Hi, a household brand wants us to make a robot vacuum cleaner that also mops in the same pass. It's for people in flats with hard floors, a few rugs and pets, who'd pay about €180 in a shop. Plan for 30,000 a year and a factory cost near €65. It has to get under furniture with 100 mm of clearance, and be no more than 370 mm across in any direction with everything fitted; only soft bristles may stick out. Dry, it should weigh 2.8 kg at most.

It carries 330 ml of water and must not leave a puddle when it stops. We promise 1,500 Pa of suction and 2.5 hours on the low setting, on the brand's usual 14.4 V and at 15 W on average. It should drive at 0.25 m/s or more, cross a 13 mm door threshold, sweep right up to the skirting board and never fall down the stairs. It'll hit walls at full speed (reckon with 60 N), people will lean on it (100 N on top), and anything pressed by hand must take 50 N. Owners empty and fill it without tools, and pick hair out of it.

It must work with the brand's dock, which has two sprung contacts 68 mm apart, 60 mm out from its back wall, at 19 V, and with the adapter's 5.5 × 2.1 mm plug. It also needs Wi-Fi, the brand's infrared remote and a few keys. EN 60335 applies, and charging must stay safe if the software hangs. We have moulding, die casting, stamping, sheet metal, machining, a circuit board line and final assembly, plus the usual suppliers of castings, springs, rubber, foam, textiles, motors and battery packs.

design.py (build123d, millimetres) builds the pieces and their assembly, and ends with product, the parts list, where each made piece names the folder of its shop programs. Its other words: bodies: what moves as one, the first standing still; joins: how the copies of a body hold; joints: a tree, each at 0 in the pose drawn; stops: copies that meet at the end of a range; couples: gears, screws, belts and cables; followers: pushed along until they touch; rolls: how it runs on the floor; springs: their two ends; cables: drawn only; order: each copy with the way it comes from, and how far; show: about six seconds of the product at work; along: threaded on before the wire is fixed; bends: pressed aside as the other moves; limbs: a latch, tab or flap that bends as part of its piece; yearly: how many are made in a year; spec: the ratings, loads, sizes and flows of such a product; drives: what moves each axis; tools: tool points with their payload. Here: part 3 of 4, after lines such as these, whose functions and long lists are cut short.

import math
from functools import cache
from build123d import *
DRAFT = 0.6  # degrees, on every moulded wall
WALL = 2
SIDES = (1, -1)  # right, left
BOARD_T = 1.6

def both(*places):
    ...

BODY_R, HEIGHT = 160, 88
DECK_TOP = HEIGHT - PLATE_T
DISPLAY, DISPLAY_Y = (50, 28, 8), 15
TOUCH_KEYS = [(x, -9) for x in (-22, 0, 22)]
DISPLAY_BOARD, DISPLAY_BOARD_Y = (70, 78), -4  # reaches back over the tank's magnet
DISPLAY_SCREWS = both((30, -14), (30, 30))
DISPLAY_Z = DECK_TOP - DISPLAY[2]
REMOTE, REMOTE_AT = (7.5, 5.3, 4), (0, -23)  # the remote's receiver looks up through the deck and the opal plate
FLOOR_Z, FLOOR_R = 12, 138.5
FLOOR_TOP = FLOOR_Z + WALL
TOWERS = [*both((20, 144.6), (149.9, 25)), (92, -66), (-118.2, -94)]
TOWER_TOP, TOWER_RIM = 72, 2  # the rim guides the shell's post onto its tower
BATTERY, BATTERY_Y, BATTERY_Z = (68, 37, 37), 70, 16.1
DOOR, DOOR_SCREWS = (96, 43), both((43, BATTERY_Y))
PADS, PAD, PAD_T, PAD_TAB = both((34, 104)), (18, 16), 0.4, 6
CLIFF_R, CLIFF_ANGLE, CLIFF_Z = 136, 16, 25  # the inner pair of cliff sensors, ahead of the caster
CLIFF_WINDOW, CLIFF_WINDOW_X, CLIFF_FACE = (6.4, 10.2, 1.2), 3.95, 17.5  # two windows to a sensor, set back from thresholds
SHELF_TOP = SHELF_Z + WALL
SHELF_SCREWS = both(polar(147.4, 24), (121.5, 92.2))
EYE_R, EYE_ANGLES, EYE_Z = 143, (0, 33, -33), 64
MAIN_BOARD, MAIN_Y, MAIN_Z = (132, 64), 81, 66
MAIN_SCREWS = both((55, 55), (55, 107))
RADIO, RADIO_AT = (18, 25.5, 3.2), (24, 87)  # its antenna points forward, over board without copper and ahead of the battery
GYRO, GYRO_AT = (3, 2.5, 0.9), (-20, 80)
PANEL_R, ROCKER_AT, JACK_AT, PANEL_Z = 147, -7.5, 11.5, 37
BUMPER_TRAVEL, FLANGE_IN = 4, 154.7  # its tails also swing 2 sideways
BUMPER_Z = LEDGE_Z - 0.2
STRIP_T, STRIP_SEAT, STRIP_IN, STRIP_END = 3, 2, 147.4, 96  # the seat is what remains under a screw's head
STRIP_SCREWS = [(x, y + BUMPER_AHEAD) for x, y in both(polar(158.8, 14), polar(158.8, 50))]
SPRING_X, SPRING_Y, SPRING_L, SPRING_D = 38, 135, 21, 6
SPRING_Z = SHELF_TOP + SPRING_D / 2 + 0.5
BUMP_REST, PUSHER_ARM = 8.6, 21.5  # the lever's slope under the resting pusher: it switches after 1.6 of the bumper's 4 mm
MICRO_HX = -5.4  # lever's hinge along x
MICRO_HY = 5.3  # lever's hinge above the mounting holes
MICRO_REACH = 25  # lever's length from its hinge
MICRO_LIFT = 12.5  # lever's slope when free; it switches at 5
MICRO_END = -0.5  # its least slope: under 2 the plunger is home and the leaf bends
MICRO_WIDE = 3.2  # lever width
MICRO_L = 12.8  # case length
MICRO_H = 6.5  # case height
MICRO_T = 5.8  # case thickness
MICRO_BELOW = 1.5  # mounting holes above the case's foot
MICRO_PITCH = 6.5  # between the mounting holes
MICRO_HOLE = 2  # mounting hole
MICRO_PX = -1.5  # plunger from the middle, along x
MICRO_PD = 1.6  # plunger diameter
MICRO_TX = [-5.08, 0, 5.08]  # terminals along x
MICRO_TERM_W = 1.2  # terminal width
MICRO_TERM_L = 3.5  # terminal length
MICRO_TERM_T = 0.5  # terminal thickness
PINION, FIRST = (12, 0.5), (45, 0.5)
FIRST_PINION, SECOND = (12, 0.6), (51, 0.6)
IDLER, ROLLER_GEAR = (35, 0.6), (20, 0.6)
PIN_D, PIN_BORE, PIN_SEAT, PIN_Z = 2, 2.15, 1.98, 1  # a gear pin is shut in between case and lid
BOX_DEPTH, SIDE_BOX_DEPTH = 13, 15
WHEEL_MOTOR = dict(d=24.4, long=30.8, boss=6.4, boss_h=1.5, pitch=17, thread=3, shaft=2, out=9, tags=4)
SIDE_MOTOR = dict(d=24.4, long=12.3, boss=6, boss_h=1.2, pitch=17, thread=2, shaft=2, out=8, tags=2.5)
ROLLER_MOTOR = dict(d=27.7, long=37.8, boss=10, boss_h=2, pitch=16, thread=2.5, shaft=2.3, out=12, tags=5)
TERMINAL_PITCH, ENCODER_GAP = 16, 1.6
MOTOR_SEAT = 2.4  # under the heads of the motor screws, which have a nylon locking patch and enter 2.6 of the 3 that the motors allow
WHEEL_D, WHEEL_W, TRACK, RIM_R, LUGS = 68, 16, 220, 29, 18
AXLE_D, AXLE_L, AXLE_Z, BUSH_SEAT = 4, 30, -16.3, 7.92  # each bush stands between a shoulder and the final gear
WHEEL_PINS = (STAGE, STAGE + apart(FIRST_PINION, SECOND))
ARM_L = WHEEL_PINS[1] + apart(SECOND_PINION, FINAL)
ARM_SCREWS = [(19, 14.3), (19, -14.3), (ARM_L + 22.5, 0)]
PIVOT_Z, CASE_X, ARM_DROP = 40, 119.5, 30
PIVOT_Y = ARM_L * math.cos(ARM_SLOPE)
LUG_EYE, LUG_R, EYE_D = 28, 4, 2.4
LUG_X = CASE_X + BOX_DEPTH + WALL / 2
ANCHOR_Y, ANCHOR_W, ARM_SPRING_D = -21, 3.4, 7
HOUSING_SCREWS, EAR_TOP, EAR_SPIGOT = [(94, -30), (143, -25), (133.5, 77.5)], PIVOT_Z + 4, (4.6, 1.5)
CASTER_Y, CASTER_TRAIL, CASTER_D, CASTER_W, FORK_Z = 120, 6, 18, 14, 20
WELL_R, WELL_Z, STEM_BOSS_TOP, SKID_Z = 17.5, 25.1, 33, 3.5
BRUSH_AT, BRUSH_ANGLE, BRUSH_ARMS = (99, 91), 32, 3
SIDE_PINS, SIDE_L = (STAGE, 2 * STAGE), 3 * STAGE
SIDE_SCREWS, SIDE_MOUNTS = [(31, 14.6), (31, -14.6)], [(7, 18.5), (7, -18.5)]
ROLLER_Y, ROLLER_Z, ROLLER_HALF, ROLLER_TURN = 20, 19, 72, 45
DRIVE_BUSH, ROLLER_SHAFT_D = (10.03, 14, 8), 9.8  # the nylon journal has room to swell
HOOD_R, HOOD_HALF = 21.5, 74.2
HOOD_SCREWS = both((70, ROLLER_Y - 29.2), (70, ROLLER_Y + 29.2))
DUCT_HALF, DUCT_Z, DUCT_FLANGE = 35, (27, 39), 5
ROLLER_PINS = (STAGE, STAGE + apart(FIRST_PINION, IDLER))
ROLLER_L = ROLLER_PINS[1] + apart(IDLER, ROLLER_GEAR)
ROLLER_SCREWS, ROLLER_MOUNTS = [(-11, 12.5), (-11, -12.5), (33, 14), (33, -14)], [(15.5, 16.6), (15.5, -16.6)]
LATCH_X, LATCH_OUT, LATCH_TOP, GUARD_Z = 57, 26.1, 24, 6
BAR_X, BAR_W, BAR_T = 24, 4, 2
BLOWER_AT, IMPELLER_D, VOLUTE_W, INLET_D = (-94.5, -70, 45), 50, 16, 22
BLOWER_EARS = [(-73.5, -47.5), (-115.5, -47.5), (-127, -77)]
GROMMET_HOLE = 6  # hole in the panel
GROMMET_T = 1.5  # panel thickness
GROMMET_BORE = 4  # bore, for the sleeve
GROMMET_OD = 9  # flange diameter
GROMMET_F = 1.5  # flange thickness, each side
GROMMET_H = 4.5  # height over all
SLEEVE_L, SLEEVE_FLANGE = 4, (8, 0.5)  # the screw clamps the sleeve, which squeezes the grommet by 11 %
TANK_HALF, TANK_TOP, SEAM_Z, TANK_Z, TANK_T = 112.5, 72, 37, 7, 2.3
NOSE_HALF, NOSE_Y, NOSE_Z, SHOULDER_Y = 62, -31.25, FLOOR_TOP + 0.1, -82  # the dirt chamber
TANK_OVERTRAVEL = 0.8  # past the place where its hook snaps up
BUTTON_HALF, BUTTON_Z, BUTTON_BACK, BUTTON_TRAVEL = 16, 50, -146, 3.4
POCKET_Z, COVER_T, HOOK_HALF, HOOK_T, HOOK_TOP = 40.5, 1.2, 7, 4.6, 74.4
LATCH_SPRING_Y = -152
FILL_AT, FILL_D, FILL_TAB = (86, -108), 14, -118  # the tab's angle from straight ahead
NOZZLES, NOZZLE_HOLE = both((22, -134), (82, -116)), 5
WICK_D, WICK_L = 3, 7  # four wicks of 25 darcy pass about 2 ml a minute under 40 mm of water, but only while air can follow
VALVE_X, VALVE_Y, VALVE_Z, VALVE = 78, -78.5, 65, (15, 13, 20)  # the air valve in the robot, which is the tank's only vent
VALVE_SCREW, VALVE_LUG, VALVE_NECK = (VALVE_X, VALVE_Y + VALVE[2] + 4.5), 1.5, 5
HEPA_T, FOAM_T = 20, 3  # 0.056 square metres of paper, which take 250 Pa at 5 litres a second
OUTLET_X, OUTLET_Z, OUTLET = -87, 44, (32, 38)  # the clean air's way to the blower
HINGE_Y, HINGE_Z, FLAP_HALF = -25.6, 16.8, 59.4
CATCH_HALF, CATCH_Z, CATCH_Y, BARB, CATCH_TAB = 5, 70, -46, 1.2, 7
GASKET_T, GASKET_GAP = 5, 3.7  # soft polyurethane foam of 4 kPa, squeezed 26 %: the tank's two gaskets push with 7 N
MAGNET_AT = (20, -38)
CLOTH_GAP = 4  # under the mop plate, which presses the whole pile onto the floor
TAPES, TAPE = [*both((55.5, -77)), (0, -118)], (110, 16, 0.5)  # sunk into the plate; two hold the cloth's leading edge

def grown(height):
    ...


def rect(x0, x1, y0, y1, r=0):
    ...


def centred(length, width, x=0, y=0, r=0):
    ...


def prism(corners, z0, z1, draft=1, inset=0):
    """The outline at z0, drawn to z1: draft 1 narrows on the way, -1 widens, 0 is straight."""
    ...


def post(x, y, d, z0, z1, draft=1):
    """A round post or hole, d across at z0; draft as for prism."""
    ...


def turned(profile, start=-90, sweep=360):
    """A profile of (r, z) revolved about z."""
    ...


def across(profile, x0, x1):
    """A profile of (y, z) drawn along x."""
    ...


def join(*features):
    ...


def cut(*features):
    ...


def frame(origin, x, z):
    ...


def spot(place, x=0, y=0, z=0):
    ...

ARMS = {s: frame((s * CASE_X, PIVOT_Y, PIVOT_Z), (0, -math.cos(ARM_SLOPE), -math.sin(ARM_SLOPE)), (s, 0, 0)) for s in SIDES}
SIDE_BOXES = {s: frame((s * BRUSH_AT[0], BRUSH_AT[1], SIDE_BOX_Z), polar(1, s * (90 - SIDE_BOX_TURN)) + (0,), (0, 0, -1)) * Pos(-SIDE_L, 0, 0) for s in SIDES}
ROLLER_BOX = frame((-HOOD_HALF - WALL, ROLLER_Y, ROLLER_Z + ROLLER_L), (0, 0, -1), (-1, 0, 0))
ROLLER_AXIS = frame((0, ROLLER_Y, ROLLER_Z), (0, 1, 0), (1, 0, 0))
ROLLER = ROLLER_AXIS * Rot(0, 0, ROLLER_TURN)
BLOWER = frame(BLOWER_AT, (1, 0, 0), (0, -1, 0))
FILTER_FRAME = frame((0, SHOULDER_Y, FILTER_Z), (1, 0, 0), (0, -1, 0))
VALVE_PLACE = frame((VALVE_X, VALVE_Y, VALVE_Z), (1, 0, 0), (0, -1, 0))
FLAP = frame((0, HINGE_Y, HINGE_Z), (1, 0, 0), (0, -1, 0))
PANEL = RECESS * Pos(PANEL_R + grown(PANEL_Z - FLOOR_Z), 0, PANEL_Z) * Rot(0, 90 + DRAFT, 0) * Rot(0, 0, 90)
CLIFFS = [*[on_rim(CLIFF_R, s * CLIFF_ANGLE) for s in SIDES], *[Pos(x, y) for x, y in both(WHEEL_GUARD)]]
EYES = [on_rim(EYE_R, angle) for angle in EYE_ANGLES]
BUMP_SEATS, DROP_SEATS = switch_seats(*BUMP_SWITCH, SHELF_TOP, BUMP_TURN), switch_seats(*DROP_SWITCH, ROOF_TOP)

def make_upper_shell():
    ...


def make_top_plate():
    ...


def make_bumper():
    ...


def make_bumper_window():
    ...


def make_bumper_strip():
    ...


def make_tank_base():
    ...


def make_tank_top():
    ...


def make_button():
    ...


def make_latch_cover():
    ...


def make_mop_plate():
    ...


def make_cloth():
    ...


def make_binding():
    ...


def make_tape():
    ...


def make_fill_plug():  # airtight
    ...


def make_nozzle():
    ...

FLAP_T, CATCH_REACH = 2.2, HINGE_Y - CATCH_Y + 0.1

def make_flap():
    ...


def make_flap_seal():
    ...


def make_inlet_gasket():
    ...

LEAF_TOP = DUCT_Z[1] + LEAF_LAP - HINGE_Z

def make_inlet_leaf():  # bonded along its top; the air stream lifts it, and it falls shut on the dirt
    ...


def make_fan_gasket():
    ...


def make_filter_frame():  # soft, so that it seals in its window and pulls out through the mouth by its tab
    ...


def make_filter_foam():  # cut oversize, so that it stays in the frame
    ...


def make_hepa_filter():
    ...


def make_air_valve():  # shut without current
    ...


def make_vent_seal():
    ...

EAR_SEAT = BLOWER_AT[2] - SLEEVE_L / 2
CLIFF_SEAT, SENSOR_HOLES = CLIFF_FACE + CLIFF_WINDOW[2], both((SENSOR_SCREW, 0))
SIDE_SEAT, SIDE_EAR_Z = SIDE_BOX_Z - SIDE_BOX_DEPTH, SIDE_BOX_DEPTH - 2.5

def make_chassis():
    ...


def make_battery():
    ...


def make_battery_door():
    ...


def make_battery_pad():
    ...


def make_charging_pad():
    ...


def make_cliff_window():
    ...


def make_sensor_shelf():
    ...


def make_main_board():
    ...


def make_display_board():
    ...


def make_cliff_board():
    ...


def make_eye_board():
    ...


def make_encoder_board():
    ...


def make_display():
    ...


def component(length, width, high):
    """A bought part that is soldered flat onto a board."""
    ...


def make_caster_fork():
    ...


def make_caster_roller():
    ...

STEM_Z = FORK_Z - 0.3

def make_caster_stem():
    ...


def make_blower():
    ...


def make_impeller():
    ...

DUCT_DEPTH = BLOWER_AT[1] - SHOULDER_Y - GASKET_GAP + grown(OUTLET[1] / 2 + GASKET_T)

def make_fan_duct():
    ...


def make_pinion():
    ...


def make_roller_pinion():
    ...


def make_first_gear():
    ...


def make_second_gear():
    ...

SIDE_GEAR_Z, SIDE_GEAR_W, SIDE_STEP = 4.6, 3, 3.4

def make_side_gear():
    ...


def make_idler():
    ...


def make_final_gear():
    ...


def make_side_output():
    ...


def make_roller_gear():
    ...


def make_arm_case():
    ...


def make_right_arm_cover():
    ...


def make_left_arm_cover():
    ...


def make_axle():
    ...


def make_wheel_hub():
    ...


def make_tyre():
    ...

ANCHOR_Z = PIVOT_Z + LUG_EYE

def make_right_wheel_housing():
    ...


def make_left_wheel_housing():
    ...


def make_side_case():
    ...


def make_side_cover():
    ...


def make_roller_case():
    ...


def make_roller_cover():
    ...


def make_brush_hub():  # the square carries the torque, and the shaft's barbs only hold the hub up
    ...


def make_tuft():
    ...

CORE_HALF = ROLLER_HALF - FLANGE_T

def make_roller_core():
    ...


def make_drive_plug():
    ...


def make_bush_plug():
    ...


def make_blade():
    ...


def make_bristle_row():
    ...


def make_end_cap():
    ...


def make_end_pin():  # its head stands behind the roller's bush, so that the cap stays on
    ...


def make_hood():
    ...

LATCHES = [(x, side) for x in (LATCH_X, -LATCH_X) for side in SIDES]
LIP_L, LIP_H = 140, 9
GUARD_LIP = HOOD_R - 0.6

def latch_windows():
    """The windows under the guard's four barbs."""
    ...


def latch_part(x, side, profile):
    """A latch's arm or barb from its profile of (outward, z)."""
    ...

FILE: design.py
def make_guard():
    with BuildPart() as guard:
        join(prism(rect(-HOOD_HALF - 1.5, HOOD_HALF + 7, ROLLER_Y - 26, ROLLER_Y + 26, 3), FLOOR_Z, FLOOR_Z - WALL, 0), *[prism(centred(14, 62, x, ROLLER_Y, 2), FLOOR_Z, FLOOR_Z - WALL, 0) for x in (LATCH_X, -LATCH_X)])
        mouth = centred(2 * HOOD_HALF + 0.6, 2 * GUARD_LIP, 0, ROLLER_Y)
        join(prism(mouth, GUARD_Z, FLOOR_Z - 1, -1))
        cut(prism(mouth, GUARD_Z, FLOOR_Z, -1, 1.8))
        join(*[prism(centred(BAR_W, 2 * GUARD_LIP - 2, x, ROLLER_Y), GUARD_Z, GUARD_Z + BAR_T, 0) for x in (BAR_X, -BAR_X)])  # bars against cords and fringes
        skid = across([(ROLLER_Y + GUARD_LIP - 1, GUARD_Z), (ROLLER_Y + GUARD_LIP, GUARD_Z), (ROLLER_Y + 35, FLOOR_Z - 0.8), (ROLLER_Y + 35, FLOOR_Z), (ROLLER_Y + GUARD_LIP - 1, FLOOR_Z)], -90, 90)
        join(*[skid & prism(centred(WALL, 200, side * (LATCH_X + 5.8)), FLOOR_Z, GUARD_Z) for side in SIDES])  # skids for thresholds
        join(*[latch_part(x, side, [(-1, FLOOR_Z - 1), (0.7, FLOOR_Z - 1), (0.7, LATCH_TOP + 1), (-0.5, LATCH_TOP + 1)]) for x, side in LATCHES])
        cut(*latch_windows())
        barb = [(0.3, LATCH_TOP - 0.7), (1.75, LATCH_TOP + 0.75), (1.75, LATCH_TOP + 1.2), (0.5, LATCH_TOP + 3.4), (-0.4, LATCH_TOP + 3.4), (-0.5, LATCH_TOP + 1)]
        join(*[latch_part(x, side, barb) for x, side in LATCHES])  # ramped both ways: each lets go at 10 N
    return guard.part


def make_lip():
    with BuildPart() as lip:
        with BuildSketch():
            RectangleRounded(LIP_L, LIP_H, 1)
        extrude(amount=1)
    return lip.part


# Coil springs
ARM_HOOKS = PIVOT_Y - EYE_D / 2, ANCHOR_Y - ANCHOR_W / 2  # where they bear: in the lug's eye and behind the post
ARM_SPRING = dict(wire=0.9, outer=ARM_SPRING_D, coils=48, free=55, fitted=ARM_HOOKS[0] - ARM_HOOKS[1], initial_tension=2.4)  # inside the hooks; 16 N with its initial tension, which is 8 N at the tyre
BUMPER_SPRING = dict(wire=0.5, outer=SPRING_D, coils=14, free=25, fitted=SPRING_L)
BUTTON_SPRING = dict(wire=0.5, outer=5.2, coils=6, free=12.5, fitted=BUTTON_Z - POCKET_Z)
TOUCH_SPRING = dict(wire=0.4, outer=8, coils=5, free=11, fitted=DISPLAY[2])


def make_spring(spring):
    return tube(spring["outer"] - 2 * spring["wire"], spring["outer"], spring["fitted"])


# Bought parts
def motor_can(motor, tail=False):
    """The can behind z = 0, with its two threads along y."""
    back = -motor["long"]
    with BuildPart() as can:
        join(turned([(0, motor["boss_h"]), (motor["boss"] / 2, motor["boss_h"]), (motor["boss"] / 2, 0), (motor["d"] / 2, 0, 0.9), (motor["d"] / 2, back + 2.5), (motor["d"] / 2 - 0.5, back + 2.5), (motor["d"] / 2 - 0.5, back), (3, back), (3, back - 1.2), (0, back - 1.2)]))
        join(*[prism(centred(0.4, 2.4, side * TERMINAL_PITCH / 2), back, back - motor["tags"], 0) for side in SIDES])
        cut(post(0, 0, motor["shaft"] + 0.04, 3, back - 2 if tail else back + 2, 0), *[post(0, side * motor["pitch"] / 2, motor["thread"], 0, -3, 0) for side in SIDES])
    return can.part


def motor_shaft(motor, tail=-2.1):
    with BuildPart() as shaft:
        join(post(0, 0, motor["shaft"], motor["out"], -motor["long"] - tail, 0))
        chamfer(shaft.edges().group_by(Axis.Z)[-1], 0.2)
    return shaft.part


def tube(bore, outside, length):
    """A bush, a magnet ring or a coil spring of that fitted length."""
    with BuildPart() as part:
        with BuildSketch():
            Circle(outside / 2)
            if bore:
                Circle(bore / 2, mode=Mode.SUBTRACT)
        extrude(amount=length)
    return part.part


def dowel(d, length):
    with BuildPart() as pin:
        Cylinder(d / 2, length, align=(Align.CENTER, Align.CENTER, Align.MIN))
        chamfer(pin.edges().filter_by(GeomType.CIRCLE), d / 10)
    return pin.part


def pan_screw(d, length, head, high, point=0.0):
    """A cross-recessed pan head on z = 0; a tapping screw has a point."""
    tip = [(d / 2, point - length), (d / 10, -length)] if point else [(d / 2, d / 8 - length), (d * 3 / 8, -length)]
    with BuildPart() as screw:
        join(turned([(0, high), (head * 0.33, high), (head / 2, high / 2), (head / 2, 0), (d / 2, 0), *tip, (0, -length)]))
        cut(prism(centred(head / 2, d / 4), high, high * 0.4, 0) + prism(centred(d / 4, head / 2), high, high * 0.4, 0))
    return screw.part


def make_micro_case():
    top = MICRO_H - MICRO_BELOW
    with BuildPart() as case:
        with Locations((0, top - MICRO_H / 2, MICRO_T / 2)):
            Box(MICRO_L, MICRO_H, MICRO_T)
        chamfer(case.edges().filter_by(Axis.Z), 0.4)
        with Locations((-MICRO_PITCH / 2, 0, MICRO_T / 2), (MICRO_PITCH / 2, 0, MICRO_T / 2)):
            Cylinder(MICRO_HOLE / 2, MICRO_T, mode=Mode.SUBTRACT)
        with Locations((MICRO_PX, top - 1.4, MICRO_T / 2)):
            Box(MICRO_PD + 0.9, 2.8, MICRO_PD + 0.1, mode=Mode.SUBTRACT)  # the plunger's guide
        with Locations((MICRO_HX, MICRO_HY, MICRO_T / 2)):
            Cylinder(0.65, MICRO_WIDE + 0.2, mode=Mode.SUBTRACT)  # groove for the lever's hinge
        with BuildSketch(Plane.XY.offset(MICRO_T - 1.2)):
            with Locations((0, top - MICRO_H / 2)):
                Rectangle(MICRO_L, MICRO_H)
                Rectangle(MICRO_L - 0.4, MICRO_H - 0.4, mode=Mode.SUBTRACT)
        extrude(amount=0.15, mode=Mode.SUBTRACT)  # joint of case and cover
    return case.part


def make_micro_lever():
    under = (MICRO_PX - MICRO_HX) * math.tan(math.radians(MICRO_LIFT)) + MICRO_HY  # the lever's height over the plunger
    foot = MICRO_H - MICRO_BELOW - 1
    with BuildPart() as lever:
        with Locations(Location((MICRO_HX, MICRO_HY, MICRO_T / 2), (0, 0, MICRO_LIFT))):
            Cylinder(0.6, MICRO_WIDE)  # rolled end, the hinge
            with Locations((MICRO_REACH / 2, 0, 0)):
                Box(MICRO_REACH, 0.3, MICRO_WIDE)
        with Locations(Location((MICRO_PX, (under - 0.1 + foot) / 2, MICRO_T / 2), (90, 0, 0))):
            Cylinder(MICRO_PD / 2, under - 0.1 - foot)  # the plunger, which follows the lever
    return lever.part


def make_micro_terminals():
    with BuildPart() as tabs:
        with Locations(*[(x, -MICRO_BELOW - MICRO_TERM_L / 2, MICRO_T / 2) for x in MICRO_TX]):
            Box(MICRO_TERM_T, MICRO_TERM_L, MICRO_TERM_W)
    return tabs.part


def make_grommet():
    with BuildPart() as grommet:
        with Locations((0, 0, GROMMET_F / 2), (0, 0, -GROMMET_T - GROMMET_F / 2)):
            Cylinder(GROMMET_OD / 2, GROMMET_F)
        fillet(grommet.edges(), 0.4 * GROMMET_F)
        with Locations((0, 0, -GROMMET_T / 2)):
            Cylinder(GROMMET_HOLE / 2, GROMMET_T)  # the groove that the panel sits in
        with Locations((0, 0, GROMMET_F)):
            Cylinder(GROMMET_BORE / 2, GROMMET_H, align=(Align.CENTER, Align.CENTER, Align.MAX), mode=Mode.SUBTRACT)
        rims = grommet.edges().filter_by(GeomType.CIRCLE).filter_by(lambda e: abs(e.radius - GROMMET_BORE / 2) < 0.01).sort_by(Axis.Z)
        fillet(rims, 0.2 * GROMMET_F)
    return grommet.part


def make_sleeve():
    with BuildPart() as sleeve:
        join(tube(3.1, GROMMET_BORE, SLEEVE_L), Pos(0, 0, SLEEVE_L) * tube(3.1, *SLEEVE_FLANGE))
    return sleeve.part


def make_rocker():
    with BuildPart() as rocker:
        join(prism(centred(21, 15, r=1), 0, 2, 0), prism(centred(19, 12.7), 0, -11, 0), *[prism(centred(0.8, 4.8, x), -11, -17.1, 0) for x in (-3.5, 3.5)])
        with BuildSketch(Plane.XZ):
            Polygon((-8.3, 2), (8.3, 2), (8.3, 5.1), (0, 3.1), (-8.3, 2.2), align=None)
        extrude(amount=5, both=True)
    return rocker.part


def make_jack():  # for a 5.5 x 2.1 plug
    with BuildPart() as jack:
        join(turned([(0, -13), (3.25, -13), (3.25, -8), (4, -8), (4, 0), (5, 0), (5, 2), (2.85, 2), (2.85, -7.5), (1, -7.5), (1, 0), (0, 0)]))
    return jack.part


def make_jack_nut():
    with BuildPart() as nut:
        with BuildSketch():
            RegularPolygon(6.5, 6, major_radius=False, rotation=30)
            Circle(4, mode=Mode.SUBTRACT)
        extrude(amount=4)
    return nut.part


# Places of the copies
UP, DOWN, FRONT, BACK, RIGHT, LEFT = (0, 0, 1), (0, 0, -1), (0, 1, 0), (0, -1, 0), (1, 0, 0), (-1, 0, 0)
OVER = Rot(180, 0, 0)
ENCODER_Z = -WHEEL_MOTOR["long"] - ENCODER_GAP
HUB_AT = TRACK / 2 - CASE_X
ENCODERS = {s: ARMS[s] * Pos(0, 0, ENCODER_Z) * (OVER if s > 0 else Rot(0, 180, 0)) for s in SIDES}
BRUSHES = {s: Location((s * BRUSH_AT[0], BRUSH_AT[1], 0), (0, 0, BRUSH_ANGLE if s > 0 else 90)) for s in SIDES}

ROLLER_ROWS = [ROLLER * Rot(0, 0, 90 * k) * frame((0, 0, 0), (0, 0, 1), (0, 1, 0)) for k in range(4)]
LIP = Location((0, ROLLER_Y - GUARD_LIP, GUARD_Z), (90 + DRAFT, 0, 0)) * Pos(0, 3.8 - LIP_H / 2, 0)


def switch_places(seats):
    """Lever switches lying flat, with their levers' tips outward."""
    return {s: seat if s > 0 else seat * Pos(0, 0, MICRO_T) * Rot(0, 180, 0) for s, seat in seats.items()}


DROP_SWITCHES, BUMP_SWITCHES = switch_places(DROP_SEATS), switch_places(BUMP_SEATS)
LEVER_PRESSED = Pos(MICRO_HX, MICRO_HY) * Rot(0, 0, BUMP_REST - MICRO_LIFT) * Pos(-MICRO_HX, -MICRO_HY)

if __name__ == "__main__":
    screw, long_screw, small_screw, lid_screw = pan_screw(2.9, 9.5, 5.5, 2.4, 2.3), pan_screw(2.9, 13, 5.5, 2.4, 2.3), pan_screw(2.2, 6.5, 4.2, 1.8, 1.8), pan_screw(2.2, 9.5, 4.2, 1.8, 1.8)
    m3, m25, m2 = pan_screw(3, 5, 5.6, 2.4), pan_screw(2.5, 5, 5, 2.1), pan_screw(2, 5, 4, 1.6)
    gear_pin, side_pin, hinge_pin, wheel_bush = dowel(PIN_D, 14), dowel(PIN_D, 16), dowel(PIN_D, 8), tube(AXLE_D + 0.03, 8, 4)
    switch_case, switch_lever, switch_terminals = make_micro_case(), make_micro_lever(), make_micro_terminals()
    small_pinion, first_gear, side_gear = make_pinion(), make_first_gear(), make_side_gear()
    cliff_board, cliff_window, eye_board, encoder_board, pad = make_cliff_board(), make_cliff_window(), make_eye_board(), make_encoder_board(), make_charging_pad()
    arm_case, second_gear, final_gear, axle, hub, tyre = make_arm_case(), make_second_gear(), make_final_gear(), make_axle(), make_wheel_hub(), make_tyre()
    side_case, side_cover, side_output, brush_hub, tuft = make_side_case(), make_side_cover(), make_side_output(), make_brush_hub(), make_tuft()
    wheel_motor, wheel_shaft, side_motor, side_shaft = motor_can(WHEEL_MOTOR, True), motor_shaft(WHEEL_MOTOR, 8), motor_can(SIDE_MOTOR), motor_shaft(SIDE_MOTOR)
    blade, bristles, grommet, nozzle, tape = make_blade(), make_bristle_row(), make_grommet(), make_nozzle(), make_tape()
    arms, side_boxes = list(ARMS.values()), list(SIDE_BOXES.values())
    assembly = Compound(children=[
        Location() * make_chassis(),  # Chassis-1
        Location() * make_upper_shell(),  # Upper shell-1
        Pos(0, 0, DECK_TOP) * make_top_plate(),  # Top plate-1
        *[Pos(x, y, TOWER_TOP - 2.5) * OVER * screw for x, y in TOWERS],  # Shell screw
        Pos(0, DISPLAY_BOARD_Y, DISPLAY_Z - BOARD_T) * make_display_board(),  # Display board-1
        Pos(0, DISPLAY_Y, DISPLAY_Z) * make_display(),  # Display-1
        Pos(*REMOTE_AT, DISPLAY_Z) * component(*REMOTE),  # Remote receiver-1
        *[Pos(x, y, DISPLAY_Z) * make_spring(TOUCH_SPRING) for x, y in TOUCH_KEYS],  # Touch spring
        *[Pos(x, y, DISPLAY_Z - BOARD_T) * OVER * small_screw for x, y in DISPLAY_SCREWS],  # Display screw
        Location() * make_bumper(),  # Bumper-1
        Location() * make_bumper_window(),  # Bumper window-1
        Location() * make_bumper_strip(),  # Bumper strip-1
        *[Pos(x, y, BUMPER_Z - STRIP_SEAT) * OVER * small_screw for x, y in STRIP_SCREWS],  # Strip screw
        *[frame((s * SPRING_X, SPRING_Y, SPRING_Z), (1, 0, 0), FRONT) * make_spring(BUMPER_SPRING) for s in SIDES],  # Bumper spring
        Location() * make_sensor_shelf(),  # Sensor shelf-1
        *[Pos(x, y, SHELF_TOP) * screw for x, y in SHELF_SCREWS],  # Shelf screw
        *[place * switch_case for place in BUMP_SWITCHES.values()],  # Bump switch
        *[place * LEVER_PRESSED * switch_lever for place in BUMP_SWITCHES.values()],  # Bump lever
        *[place * switch_terminals for place in BUMP_SWITCHES.values()],  # Bump terminals
        *[place * Pos(0, 0, EYE_Z) * eye_board for place in EYES],  # Wall sensor board
        *[place * Pos(x, y, EYE_Z + BOARD_T) * small_screw for place in EYES for x, y in SENSOR_HOLES],  # Wall sensor screw
        *[place * Pos(0, 0, CLIFF_Z) * cliff_board for place in CLIFFS],  # Cliff board
        *[place * Pos(s * CLIFF_WINDOW_X, 0, CLIFF_FACE) * cliff_window for place in CLIFFS for s in SIDES],  # Cliff window
        *[place * Pos(x, y, CLIFF_Z + BOARD_T) * small_screw for place in CLIFFS for x, y in SENSOR_HOLES],  # Cliff screw
        Pos(0, MAIN_Y, MAIN_Z) * make_main_board(),  # Main board-1
        Pos(*RADIO_AT, MAIN_Z + BOARD_T) * component(*RADIO),  # Radio module-1
        Pos(*GYRO_AT, MAIN_Z + BOARD_T) * component(*GYRO),  # Gyroscope-1
        *[Pos(x, y, MAIN_Z + BOARD_T) * screw for x, y in MAIN_SCREWS],  # Main board screw
        Pos(0, BATTERY_Y, BATTERY_Z) * make_battery(),  # Battery-1
        Pos(0, BATTERY_Y, FLOOR_Z) * make_battery_door(),  # Battery door-1
        Pos(0, BATTERY_Y, FLOOR_TOP) * make_battery_pad(),  # Battery cushion-1
        *[Pos(x, y, FLOOR_Z) * OVER * lid_screw for x, y in DOOR_SCREWS],  # Door screw
        *[Pos(x, y, FLOOR_Z) * pad for x, y in PADS],  # Charging pad
        PANEL * Pos(ROCKER_AT, 0, 0) * make_rocker(),  # Power switch-1
        PANEL * Pos(JACK_AT, 0, 0) * make_jack(),  # Charging socket-1
        PANEL * Pos(JACK_AT, 0, -WALL - 4) * make_jack_nut(),  # Socket nut-1
        Pos(0, CASTER_Y, 0) * make_caster_fork(),  # Caster fork-1
        Pos(0, CASTER_Y, STEM_Z) * make_caster_stem(),  # Caster stem-1
        frame((0, CASTER_Y - CASTER_TRAIL, CASTER_D / 2), FRONT, (1, 0, 0)) * make_caster_roller(),  # Caster roller-1
        frame((-10, CASTER_Y - CASTER_TRAIL, CASTER_D / 2), FRONT, (1, 0, 0)) * dowel(PIN_D, 20),  # Caster pin-1
        Location() * make_right_wheel_housing(),  # Right wheel housing-1
        Location() * make_left_wheel_housing(),  # Left wheel housing-1
        *[Pos(x, y, EAR_TOP) * screw for x, y in both(*HOUSING_SCREWS)],  # Housing screw
        *[place * switch_case for place in DROP_SWITCHES.values()],  # Drop switch
        *[place * switch_lever for place in DROP_SWITCHES.values()],  # Drop lever
        *[place * switch_terminals for place in DROP_SWITCHES.values()],  # Drop terminals
        *[frame((s * LUG_X, ARM_HOOKS[0], ANCHOR_Z), (1, 0, 0), BACK) * make_spring(ARM_SPRING) for s in SIDES],  # Arm spring
        *[arm * arm_case for arm in arms],  # Arm case
        ARMS[1] * make_right_arm_cover(),  # Right arm cover-1
        ARMS[-1] * make_left_arm_cover(),  # Left arm cover-1
        *[arm * Pos(x, y, BOX_DEPTH + WALL) * lid_screw for arm in arms for x, y in ARM_SCREWS],  # Arm screw
        *[arm * Pos(x, 0, PIN_Z) * gear_pin for arm in arms for x in WHEEL_PINS],  # Arm pin
        *[arm * Pos(ARM_L, 0, z) * wheel_bush for arm in arms for z in (-2, 10)],  # Axle bush
        *[arm * wheel_motor for arm in arms],  # Wheel motor
        *[arm * wheel_shaft for arm in arms],  # Wheel motor shaft
        *[arm * Pos(0, s * WHEEL_MOTOR["pitch"] / 2, MOTOR_SEAT) * m3 for arm in arms for s in SIDES],  # Wheel motor screw
        *[place * encoder_board for place in ENCODERS.values()],  # Encoder board
        *[place * Pos(0, 0, BOARD_T + 2) * tube(1.96, 10, 2.5) for place in ENCODERS.values()],  # Encoder magnet
        *[arm * small_pinion for arm in arms],  # Wheel pinion
        *[arm * Pos(WHEEL_PINS[0], 0, 0) * first_gear for arm in arms],  # First gear
        *[arm * Pos(WHEEL_PINS[1], 0, 0) * second_gear for arm in arms],  # Second gear
        *[arm * Pos(ARM_L, 0, 0) * final_gear for arm in arms],  # Final gear
        *[arm * Pos(ARM_L, 0, AXLE_Z) * axle for arm in arms],  # Axle
        *[arm * Pos(ARM_L, 0, HUB_AT) * hub for arm in arms],  # Wheel hub
        *[arm * Pos(ARM_L, 0, HUB_AT) * tyre for arm in arms],  # Tyre
        *[box * side_case for box in side_boxes],  # Side gear case
        *[box * side_cover for box in side_boxes],  # Side gear cover
        *[box * Pos(x, y, SIDE_BOX_DEPTH + WALL) * lid_screw for box in side_boxes for x, y in SIDE_SCREWS],  # Side cover screw
        *[box * Pos(x, y, SIDE_EAR_Z) * OVER * screw for box in side_boxes for x, y in SIDE_MOUNTS],  # Side case screw
        *[box * Pos(x, 0, PIN_Z) * side_pin for box in side_boxes for x in SIDE_PINS],  # Side pin
        *[box * side_motor for box in side_boxes],  # Side motor
        *[box * side_shaft for box in side_boxes],  # Side motor shaft
        *[box * Pos(0, s * SIDE_MOTOR["pitch"] / 2, MOTOR_SEAT) * m2 for box in side_boxes for s in SIDES],  # Side motor screw
        *[box * Pos(0, 0, -0.8) * small_pinion for box in side_boxes],  # Side pinion
        *[box * Pos(x, 0, k * SIDE_STEP) * side_gear for box in side_boxes for k, x in enumerate(SIDE_PINS)],  # Side gear
        *[box * Pos(SIDE_L, 0, 0) * side_output for box in side_boxes],  # Side output gear
        *[place * brush_hub for place in BRUSHES.values()],  # Brush hub
        *[place * Rot(0, 0, k * 360 / BRUSH_ARMS) * tuft for place in BRUSHES.values() for k in range(BRUSH_ARMS)],  # Bristle tuft
        Location() * make_hood(),  # Hood-1
        *[Pos(x, y, FLOOR_Z) * OVER * screw for x, y in HOOD_SCREWS],  # Hood screw
        ROLLER_BOX * make_roller_case(),  # Roller gear case-1
        ROLLER_BOX * make_roller_cover(),  # Roller gear cover-1
        *[ROLLER_BOX * Pos(x, y, BOX_DEPTH + WALL) * lid_screw for x, y in ROLLER_SCREWS],  # Roller cover screw
        *[ROLLER_BOX * Pos(x, y, -WALL) * OVER * screw for x, y in ROLLER_MOUNTS],  # Roller case screw
        *[ROLLER_BOX * Pos(x, 0, PIN_Z) * gear_pin for x in ROLLER_PINS],  # Roller gear pin
        ROLLER_BOX * Pos(ROLLER_L, 0, 1) * tube(*DRIVE_BUSH),  # Drive bush-1
        ROLLER_BOX * motor_can(ROLLER_MOTOR),  # Roller motor-1
        ROLLER_BOX * motor_shaft(ROLLER_MOTOR),  # Roller motor shaft-1
        *[ROLLER_BOX * Pos(0, s * ROLLER_MOTOR["pitch"] / 2, MOTOR_SEAT) * m25 for s in SIDES],  # Roller motor screw
        ROLLER_BOX * make_roller_pinion(),  # Roller pinion-1
        ROLLER_BOX * Pos(ROLLER_PINS[0], 0, 0) * first_gear,  # First gear-3
        ROLLER_BOX * Pos(ROLLER_PINS[1], 0, 0) * make_idler(),  # Idler gear-1
        ROLLER_BOX * Pos(ROLLER_L, 0, 0) * make_roller_gear(),  # Roller drive gear-1
        ROLLER * make_roller_core(),  # Roller core-1
        ROLLER * Pos(0, 0, -CORE_HALF) * OVER * make_drive_plug(),  # Drive plug-1
        ROLLER * Pos(0, 0, CORE_HALF) * make_bush_plug(),  # Bush plug-1
        ROLLER * Pos(0, 0, ROLLER_HALF - 4) * tube(3.03, 6, 4),  # Roller bush-1
        *[place * blade for place in ROLLER_ROWS[::2]],  # Roller blade
        *[place * bristles for place in ROLLER_ROWS[1::2]],  # Bristle row
        ROLLER_AXIS * Pos(0, 0, ROLLER_HALF + 0.3) * make_end_cap(),  # End cap-1
        ROLLER_AXIS * Pos(0, 0, ROLLER_HALF - 4.4) * make_end_pin(),  # End pin-1
        Location() * make_guard(),  # Brush guard-1
        LIP * make_lip(),  # Guard lip-1
        BLOWER * make_blower(),  # Blower-1
        BLOWER * make_impeller(),  # Impeller-1
        BLOWER * make_fan_duct(),  # Fan duct-1
        frame((OUTLET_X, BLOWER_AT[1] - DUCT_DEPTH, OUTLET_Z), (1, 0, 0), BACK) * make_fan_gasket(),  # Fan gasket-1
        *[Pos(x, y, BLOWER_AT[2] + GROMMET_T / 2) * grommet for x, y in BLOWER_EARS],  # Blower grommet
        *[Pos(x, y, EAR_SEAT) * make_sleeve() for x, y in BLOWER_EARS],  # Blower sleeve
        *[Pos(x, y, EAR_SEAT + SLEEVE_L + SLEEVE_FLANGE[1]) * long_screw for x, y in BLOWER_EARS],  # Blower screw
        VALVE_PLACE * make_air_valve(),  # Air valve-1
        Pos(*VALVE_SCREW, VALVE_Z - VALVE[1] / 2 + VALVE_LUG) * screw,  # Valve screw-1
        Location() * make_tank_base(),  # Tank base-1
        Location() * make_tank_top(),  # Tank top-1
        Location() * make_mop_plate(),  # Mop plate-1
        Location() * make_button(),  # Release button-1
        Pos(0, LATCH_SPRING_Y, POCKET_Z) * make_spring(BUTTON_SPRING),  # Button spring-1
        Location() * make_latch_cover(),  # Latch cover-1
        Pos(*FILL_AT, TANK_TOP) * make_fill_plug(),  # Fill plug-1
        frame((VALVE_X, SHOULDER_Y - grown(VALVE_Z - SEAM_Z), VALVE_Z), (1, 0, 0), BACK) * make_vent_seal(),  # Vent seal-1
        *[Pos(x, y, 0) * nozzle for x, y in NOZZLES],  # Drip nozzle
        *[Pos(x, y, CLOTH_GAP) * tube(0, WICK_D, WICK_L) for x, y in NOZZLES],  # Drip wick
        Pos(*MAGNET_AT, TANK_TOP - TANK_T - 2.5) * tube(0, 6, 3),  # Tank magnet-1
        FLAP * make_flap(),  # Dirt flap-1
        FLAP * Pos(0, 0, -GASKET_T) * make_inlet_gasket(),  # Inlet gasket-1
        FLAP * Pos(0, 0, FLAP_T) * make_flap_seal(),  # Flap seal-1
        FLAP * Pos(0, 0, FLAP_T) * make_inlet_leaf(),  # Inlet leaf-1
        *[frame((s * (FLAP_HALF - 5.6), HINGE_Y, HINGE_Z), FRONT, (s, 0, 0)) * hinge_pin for s in SIDES],  # Flap pin
        FILTER_FRAME * make_filter_frame(),  # Filter frame-1
        FILTER_FRAME * make_filter_foam(),  # Foam filter-1
        FILTER_FRAME * Pos(0, 0, FOAM_T) * make_hepa_filter(),  # HEPA filter-1
        *[Pos(x, y, CLOTH_GAP + TAPE[2]) * tape for x, y in TAPES],  # Hook tape
        *[Pos(x, y, CLOTH_GAP) * tape for x, y in TAPES],  # Loop tape
        Location() * make_cloth(),  # Mop cloth-1
        Location() * make_binding(),  # Cloth binding-1
    ])


def made(name, material, finish, folder=None, **more):
    return {name: {"folder": folder or name.lower().replace(" ", "_"), "material": material, "finish": finish, **more}}


def bought(names, what, **more):
    return {name: {"bought": what, **more} for name in names.split(", ")}


def motor_unit(name, what, motor, grams):
    threads = [{"male": False, "d": motor["thread"], "pitch": {2: 0.4, 2.5: 0.45, 3: 0.5}[motor["thread"]], "from": [0, s * motor["pitch"] / 2, 0], "to": [0, s * motor["pitch"] / 2, -3]} for s in SIDES]
    return bought(name, what, material="steel", finish="zinc steel", grams=grams, threads=threads) | bought(f"{name} shaft", what, material="steel", finish="steel", grams=round(motor["shaft"] ** 2 * (motor["long"] + motor["out"]) / 160, 1))


def copies(name, count, group=1):
    """The names of a piece's copies, in its first or a later group of that count."""
    return [f"{name}-{k + 1}" for k in range(count * (group - 1), count * group)]


def put(names, way, travel=40):
    return {"put": [names] if isinstance(names, str) else names, "from": list(way), "travel": travel}


def group(name, first, *steps):
    return {"group": name, "steps": [{"put": [first] if isinstance(first, str) else first}, *steps]}


def way_of(place, z=1):
    return tuple((place * Pos(0, 0, z)).position - place.position)


def hinge(name, on, place, x=0, **more):
    return {"name": name, "type": "hinge", "on": on, "moves": name, "at": spot(place, x), "axis": way_of(place), **more}


def train(joints, gears, counts):
    """Couples from the driven joint back to the motor; counts are (wheel, pinion) of each mesh."""
    return [{"follows": joints[k + 1], "drive": joints[k], "ratio": -wheel[0] / small[0], "between": [gears[k + 1], gears[k]]} for k, (wheel, small) in enumerate(counts)]


def lever_joint(name, place, slope):
    """The hinge of a switch's lever that is drawn at that slope."""
    return {"name": name, "type": "hinge", "on": "chassis", "moves": name, "at": spot(place, MICRO_HX, MICRO_HY, MICRO_T / 2), "axis": way_of(place, -1), "range": [slope - MICRO_LIFT, slope - MICRO_END]}


WHITE, BLACK, NATURAL, SMOKED = "white plastic", "#17181a plastic", "#ece8dc plastic", "#4d625f clear plastic"
INFRARED = "#201a24 clear plastic"  # dyed to pass infrared and stop daylight
ACETAL, MICROSWITCH = "acetal (POM)", "subminiature microswitch with 25 mm leaf lever, 13 x 6, 3 A, PCB"
STAINLESS = dict(material="stainless steel 304", finish="stainless steel")
BLOWER_NAME = "brushless suction motor 14.4 V 15 W with driver, impeller and volute, 15000 rpm at 5 l/s, 18500 rpm and 1500 Pa with its inlet shut"
pieces = {
    **made("Chassis", "ABS", BLACK), **made("Upper shell", "ABS", WHITE), **made("Top plate", "acrylic", "#f1f3f4 plastic"),
    **made("Bumper", "ABS", WHITE), **made("Bumper window", "PC", INFRARED), **made("Bumper strip", "PC", BLACK),
    **made("Sensor shelf", "ABS", BLACK), **made("Cliff window", "PC", INFRARED), **made("Battery door", "ABS", BLACK), **made("Battery cushion", "foam", "dark grey foam"),
    **made("Charging pad", "brass C260", "nickel", set=True),
    **made("Main board", "FR4", "green"), **made("Display board", "FR4", "green"), **made("Cliff board", "FR4", "green"), **made("Wall sensor board", "FR4", "green"), **made("Encoder board", "FR4", "green"),
    **made("Touch spring", "stainless steel 304", "tin"), **made("Bumper spring", "stainless steel 304", "stainless steel"),
    **made("Arm spring", "spring steel", "steel"), **made("Button spring", "stainless steel 304", "stainless steel"),
    **made("Caster fork", ACETAL, BLACK), **made("Caster roller", "PA6", NATURAL), **made("Caster stem", "cold-heading steel C10C", "zinc steel"),
    **made("Right wheel housing", "ABS", BLACK), **made("Left wheel housing", "ABS", BLACK), **made("Arm case", "PA6-GF30", BLACK),
    **made("Right arm cover", "PA6-GF30", BLACK), **made("Left arm cover", "PA6-GF30", BLACK),
    **made("Wheel pinion", ACETAL, NATURAL, "pinion"), **made("Side pinion", ACETAL, NATURAL, "pinion"), **made("Roller pinion", ACETAL, NATURAL),
    **made("First gear", "PA6", NATURAL), **made("Second gear", ACETAL, NATURAL), **made("Final gear", "PA6", NATURAL),
    **made("Axle", "stainless steel 304", "stainless steel"), **made("Wheel hub", "ABS", BLACK), **made("Tyre", "TPE", "#2a2b2d rubber"),
    **made("Side gear case", "PA6", BLACK), **made("Side gear cover", "PA6", BLACK), **made("Side gear", "PA6", NATURAL), **made("Side output gear", ACETAL, NATURAL), **made("Brush hub", "PA6", BLACK),
    **made("Hood", "ABS", BLACK), **made("Roller gear case", "PA6-GF30", BLACK), **made("Roller gear cover", "ABS", BLACK), **made("Idler gear", ACETAL, NATURAL), **made("Roller drive gear", "PA6", NATURAL),
    **made("Roller core", "ABS", "grey plastic"), **made("Drive plug", "ABS", "grey plastic"), **made("Bush plug", "ABS", "grey plastic"), **made("Roller blade", "rubber NR", "#3a3c40 rubber"), **made("End cap", ACETAL, BLACK),
    **made("Brush guard", "ABS", BLACK), **made("Guard lip", "rubber NR", "black rubber"),
    **made("Fan duct", "ABS", BLACK), **made("Fan gasket", "foam", "dark grey foam"), **made("Inlet gasket", "foam", "dark grey foam"), **made("Flap seal", "foam", "dark grey foam"), **made("Inlet leaf", "rubber NR", "black rubber"),
    **made("Tank base", "PC", SMOKED), **made("Tank top", "PC", SMOKED), **made("Mop plate", "PC", SMOKED), **made("Latch cover", "PC", SMOKED), **made("Dirt flap", "PC", SMOKED),
    **made("Release button", "ABS", "#08c4cc plastic"), **made("Fill plug", "silicone", "grey rubber"), **made("Drip nozzle", "silicone", "grey rubber"),
    **made("Filter frame", "silicone", "grey rubber"), **made("Foam filter", "foam", "black foam"), **made("Mop cloth", "fabric", "#d3d3ea fabric"),
    **bought("Shell screw, Shelf screw, Main board screw, Housing screw, Side case screw, Hood screw, Roller case screw, Valve screw", "TAPPING 2.9x9.5"),
    **bought("Blower screw", "TAPPING 2.9x13"),
    **bought("Display screw, Strip screw, Wall sensor screw, Cliff screw", "TAPPING 2.2x6.5"), **bought("Door screw, Arm screw, Side cover screw, Roller cover screw", "TAPPING 2.2x9.5"),
    **bought("Wheel motor screw", "ISO7045 M3x5"), **bought("Roller motor screw", "ISO7045 M2.5x5"), **bought("Side motor screw", "ISO7045 M2x5"),
    **bought("Arm pin, Roller gear pin", "ISO2338 2x14"), **bought("Side pin", "ISO2338 2x16"), **bought("Tank magnet", "MAGNET 6x3"),
    **bought("Caster pin", "knurled pin 2 x 20, knurl at one end", **STAINLESS, grams=0.5), **bought("End pin", "headed pin 3 x 11, head 4.5 x 1, knurl at its end", **STAINLESS, grams=0.7),
    **bought("Flap pin", "knurled pin 2 x 8, knurl at one end", **STAINLESS, grams=0.2),
    **bought("Axle bush", "sintered bronze bush 4 x 8 x 4", material="sintered bronze", finish="bronze", grams=1),
    **bought("Drive bush", "sintered bronze bush 10 x 14 x 8", material="sintered bronze", finish="bronze", grams=4),
    **bought("Roller bush", "sintered bronze bush 3 x 6 x 4", material="sintered bronze", finish="bronze", grams=0.6),
    **motor_unit("Wheel motor", "small brushed DC motor 370, 12 V, 6000 rpm, knurled shaft and rear shaft", WHEEL_MOTOR, 51),
    **motor_unit("Side motor", "small brushed DC motor 300, 12 V, 9000 rpm, knurled shaft", SIDE_MOTOR, 22),
    **motor_unit("Roller motor", "small brushed DC motor 385, 12 V, 9500 rpm, knurled shaft", ROLLER_MOTOR, 75),
    **bought("Encoder magnet", "encoder magnet disc 10 x 2.5, 12 poles, bore 2", material="bonded ferrite", finish="dark grey plastic", grams=0.7),
    **bought("Blower", BLOWER_NAME, material="PBT-GF30", finish=BLACK, grams=105), **bought("Impeller", BLOWER_NAME, material="PBT-GF30", finish=NATURAL, grams=20),
    **bought("Blower grommet", "rubber grommet for a 6 mm hole, 6 x 4, 1.5 mm panel", material="rubber", finish="black rubber", grams=0.23),
    **bought("Blower sleeve", "flanged spacer sleeve 3.1 x 4 x 4, flange 8", material="brass", finish="brass", grams=0.35),
    **bought("Battery", "lithium-ion battery pack 4S 18650, 14.4 V 3200 mAh, with protection board, thermistor and keyed socket", material="PVC", finish="#2457b8 plastic", grams=200),
    **bought("Bump switch, Drop switch", MICROSWITCH, material="pbt", finish="black plastic", grams=0.45),
    **bought("Bump terminals, Drop terminals", MICROSWITCH, material="brass", finish="silver-plated", grams=0.066),
    **bought("Bump lever, Drop lever", MICROSWITCH, material="stainless steel 301", finish="stainless steel", grams=0.2),
    **bought("Power switch", "SWITCH rocker", finish="black plastic"), **bought("Charging socket", "JACK 5.5x2.1", finish="black plastic"), **bought("Socket nut", "ISO4035 M8x1"),
    **bought("Display", "LED display module 50 x 28, four digits with I2C driver, 3.3 V 0.2 W", material="PC", finish="black plastic", grams=9),
    **bought("Remote receiver", "infrared remote receiver, top view, 7.5 x 5.3 x 4, 3.3 V, for the carrier of the brand's remote", material="PC", finish="black plastic", grams=0.3),
    **bought("Radio module", "2.4 GHz Wi-Fi module 18 x 25.5 x 3.2 with printed antenna, 3.3 V", material="FR4", finish="green", grams=3),
    **bought("Gyroscope", "three-axis gyroscope chip 3 x 2.5 x 0.9, I2C, 3.3 V", material="PC", finish="black plastic", grams=0.02),
    **bought("Bristle tuft", "nylon bristle tuft 55 long", material="PA6", finish="black plastic", grams=0.4, flexible=True),
    **bought("Bristle row", "nylon strip brush 138 long", material="PA6", finish="#c9ccd0 plastic", grams=2.5),
    **bought("HEPA filter", "pleated HEPA filter pack 99 x 33 x 20", material="paper", finish="white paper", grams=12),
    **bought("Air valve", "miniature solenoid air valve, normally closed, 12 V 0.5 W, nozzle 3", material="PBT-GF30", finish="black plastic", grams=14),
    **bought("Vent seal", "self-closing silicone cross-slit seal for a 5 mm hole", material="silicone", finish="grey rubber", grams=0.1),
    **bought("Drip wick", "porous polyester felt wick 3 x 7", material="felt", finish="white felt", grams=0.02),
    **bought("Hook tape, Loop tape", "hook-and-loop tape 16 wide, self-adhesive hooks and sew-on loops", material="fabric", finish="white fabric", grams=0.45),
    **bought("Cloth binding", "polyester binding tape 16 wide", material="fabric", finish="#24439a fabric", grams=4),
}

bodies = {
    "chassis": ["Chassis-1"],
    "bumper": ["Bumper-1", "Bumper window-1", "Bumper strip-1", *copies("Strip screw", len(STRIP_SCREWS)), *copies("Bumper spring", 2)],
    "caster": ["Caster fork-1", "Caster pin-1"], "caster roller": ["Caster roller-1"],
    "roller": ["Roller core-1", "Drive plug-1", "Bush plug-1", "Roller bush-1", "Roller drive gear-1", *copies("Roller blade", 2), *copies("Bristle row", 2)],
    "roller idler": ["Idler gear-1"], "roller first gear": ["First gear-3"], "roller rotor": ["Roller motor shaft-1", "Roller pinion-1"],
    "fan": ["Impeller-1"],
    "tank": ["Tank base-1", "Tank top-1", "Mop plate-1", "Latch cover-1", "Button spring-1", "Fill plug-1", "Vent seal-1", "Tank magnet-1", "Filter frame-1", "Foam filter-1", "HEPA filter-1", "Mop cloth-1", "Cloth binding-1",
             *copies("Drip nozzle", len(NOZZLES)), *copies("Drip wick", len(NOZZLES)), *copies("Hook tape", len(TAPES)), *copies("Loop tape", len(TAPES))],
    "button": ["Release button-1"], "flap": ["Dirt flap-1", "Inlet gasket-1", "Flap seal-1", "Inlet leaf-1", *copies("Flap pin", 2)],
}
CATCH_LIFT, LEAF_LIFT = 5.5, 60
joints = [
    {"name": "bumper", "type": "slide", "on": "chassis", "moves": "bumper", "at": [0, BODY_R, SPRING_Z], "axis": BACK, "range": [0, BUMPER_TRAVEL]},  # it also yaws on its pegs, so that a corner trips one switch
    hinge("caster", "chassis", Pos(0, CASTER_Y, WELL_Z)), hinge("caster roller", "caster", frame((0, CASTER_Y - CASTER_TRAIL, CASTER_D / 2), FRONT, (1, 0, 0))),
    hinge("roller", "chassis", ROLLER_BOX, ROLLER_L), hinge("roller idler", "chassis", ROLLER_BOX, ROLLER_PINS[1]), hinge("roller first gear", "chassis", ROLLER_BOX, ROLLER_PINS[0]), hinge("roller rotor", "chassis", ROLLER_BOX),
    hinge("fan", "chassis", BLOWER),
    {"name": "tank", "type": "slide", "on": "chassis", "moves": "tank", "at": [0, SHOULDER_Y, SEAM_Z], "axis": BACK, "range": [-TANK_OVERTRAVEL, 150], "comes_out": True, "after": {"button": BUTTON_TRAVEL}, "holds_by": ["Release button-1", "Upper shell-1"]},
    {"name": "button", "type": "slide", "on": "tank", "moves": "button", "at": [0, LATCH_SPRING_Y, BUTTON_Z], "axis": DOWN, "range": [0, BUTTON_TRAVEL]},
    {"name": "flap", "type": "hinge", "on": "tank", "moves": "flap", "at": spot(FLAP), "axis": [-1, 0, 0], "range": [0, 103], "after": {"button": BUTTON_TRAVEL, "tank": 150, "flap catch": CATCH_LIFT}, "holds_by": ["Dirt flap-1", "Tank top-1"]},
]
limbs = [
    {"name": "flap catch", "of": "Dirt flap-1", "box": [[-CATCH_HALF - 1, CATCH_Z - HINGE_Z - 2, FLAP_T + 0.1], [CATCH_HALF + 1, TANK_TOP - HINGE_Z, CATCH_REACH + CATCH_TAB + 1]], "at": spot(FLAP, 0, CATCH_Z - HINGE_Z + 0.6, FLAP_T), "axis": LEFT, "range": [0, CATCH_LIFT]},
    {"name": "inlet leaf", "of": "Inlet leaf-1", "box": [[-DUCT_HALF - 3, 0, -1], [DUCT_HALF + 3, LEAF_TOP, 1]], "at": spot(FLAP, 0, LEAF_TOP, FLAP_T), "axis": LEFT, "range": [0, LEAF_LIFT]},
]
couples = train(["roller", "roller idler", "roller first gear", "roller rotor"], ["Roller drive gear-1", "Idler gear-1", "First gear-3", "Roller pinion-1"], [(ROLLER_GEAR, IDLER), (IDLER, FIRST_PINION), (FIRST, PINION)])
drives = [
    {"joint": "roller", "by": ["Roller motor-1", "Roller motor shaft-1"], "rated": 0.042, "peak": 0.12, "speed": 6700},  # 8 mN m, and 22 at the cut-off, through 6.25 to 1
    {"joint": "fan", "by": ["Blower-1", "Impeller-1"], "rated": 0.007, "peak": 0.012, "speed": 90000},
]
stops = [
    {"joint": "bumper", "at": 0, "between": ["Bumper strip-1", "Chassis-1"]}, {"joint": "bumper", "at": BUMPER_TRAVEL, "between": ["Bumper strip-1", "Chassis-1"]},
    {"joint": "tank", "at": -TANK_OVERTRAVEL, "between": ["Tank base-1", "Chassis-1"]},
    {"joint": "button", "at": 0, "between": ["Release button-1", "Latch cover-1"]}, {"joint": "button", "at": BUTTON_TRAVEL, "between": ["Release button-1", "Tank top-1"]},
]

springs = [{"copy": "Button spring-1", "from": ["tank", [0, LATCH_SPRING_Y, POCKET_Z]], "to": ["button", [0, LATCH_SPRING_Y, BUTTON_Z]]}]
followers, bends = [], []
joins = [
    ["Remote receiver-1", "Display board-1", "solder"], ["Radio module-1", "Main board-1", "solder"], ["Gyroscope-1", "Main board-1", "solder"],
    ["Top plate-1", "Upper shell-1", "glue"], ["Display-1", "Display board-1", "solder"], *[[spring, "Display board-1", "solder"] for spring in copies("Touch spring", 3)],
    ["Bumper window-1", "Bumper-1", "glue"], *[[spring, "Bumper-1", "press"] for spring in copies("Bumper spring", 2)], ["Battery cushion-1", "Battery door-1", "glue"], ["Power switch-1", "Chassis-1", "snap"],
    *[[window, "Chassis-1", "glue"] for window in copies("Cliff window", 8)], *[[pad, "Chassis-1", "stake"] for pad in copies("Charging pad", 2)],  # their tabs are folded over
    ["Caster stem-1", "Chassis-1", "snap"], ["Caster pin-1", "Caster fork-1", "press"],
    *[[pin, "Roller gear case-1", "press"] for pin in copies("Roller gear pin", 2)], ["Drive bush-1", "Roller gear case-1", "press"], ["Roller pinion-1", "Roller motor shaft-1", "press"],
    ["Drive plug-1", "Roller core-1", "glue"], ["Bush plug-1", "Roller core-1", "glue"], ["Roller bush-1", "Bush plug-1", "press"], ["End pin-1", "End cap-1", "press"],
    *[[row, "Roller core-1", "glue"] for row in copies("Roller blade", 2) + copies("Bristle row", 2)],
    ["Brush guard-1", "Chassis-1", "snap"], ["Guard lip-1", "Brush guard-1", "glue"],
    ["Fan duct-1", "Blower-1", "glue"], ["Fan gasket-1", "Fan duct-1", "glue"], *[[grommet, "Blower-1", "snap"] for grommet in copies("Blower grommet", 3)],
    ["Tank top-1", "Tank base-1", "weld"], ["Mop plate-1", "Tank base-1", "weld"], ["Latch cover-1", "Tank top-1", "weld"], ["Tank magnet-1", "Tank top-1", "glue"], ["Fill plug-1", "Tank top-1", "snap"], ["Vent seal-1", "Tank top-1", "snap"],
    *[[nozzle, "Tank base-1", "snap"] for nozzle in copies("Drip nozzle", 4)], *[[wick, nozzle, "press"] for wick, nozzle in zip(copies("Drip wick", 4), copies("Drip nozzle", 4))],
    *[[pin, "Dirt flap-1", "press"] for pin in copies("Flap pin", 2)], ["Inlet gasket-1", "Dirt flap-1", "glue"], ["Flap seal-1", "Dirt flap-1", "glue"], ["Inlet leaf-1", "Dirt flap-1", "glue"],
    ["Filter frame-1", "Tank base-1", "snap"], ["Filter frame-1", "Tank top-1", "snap"], ["HEPA filter-1", "Filter frame-1", "press"], ["Foam filter-1", "Filter frame-1", "press"],
    *[[tape, "Mop plate-1", "glue"] for tape in copies("Hook tape", len(TAPES))], *[[tape, "Mop cloth-1", "sew"] for tape in copies("Loop tape", len(TAPES))], ["Cloth binding-1", "Mop cloth-1", "sew"],
]
units, fitting = [], []
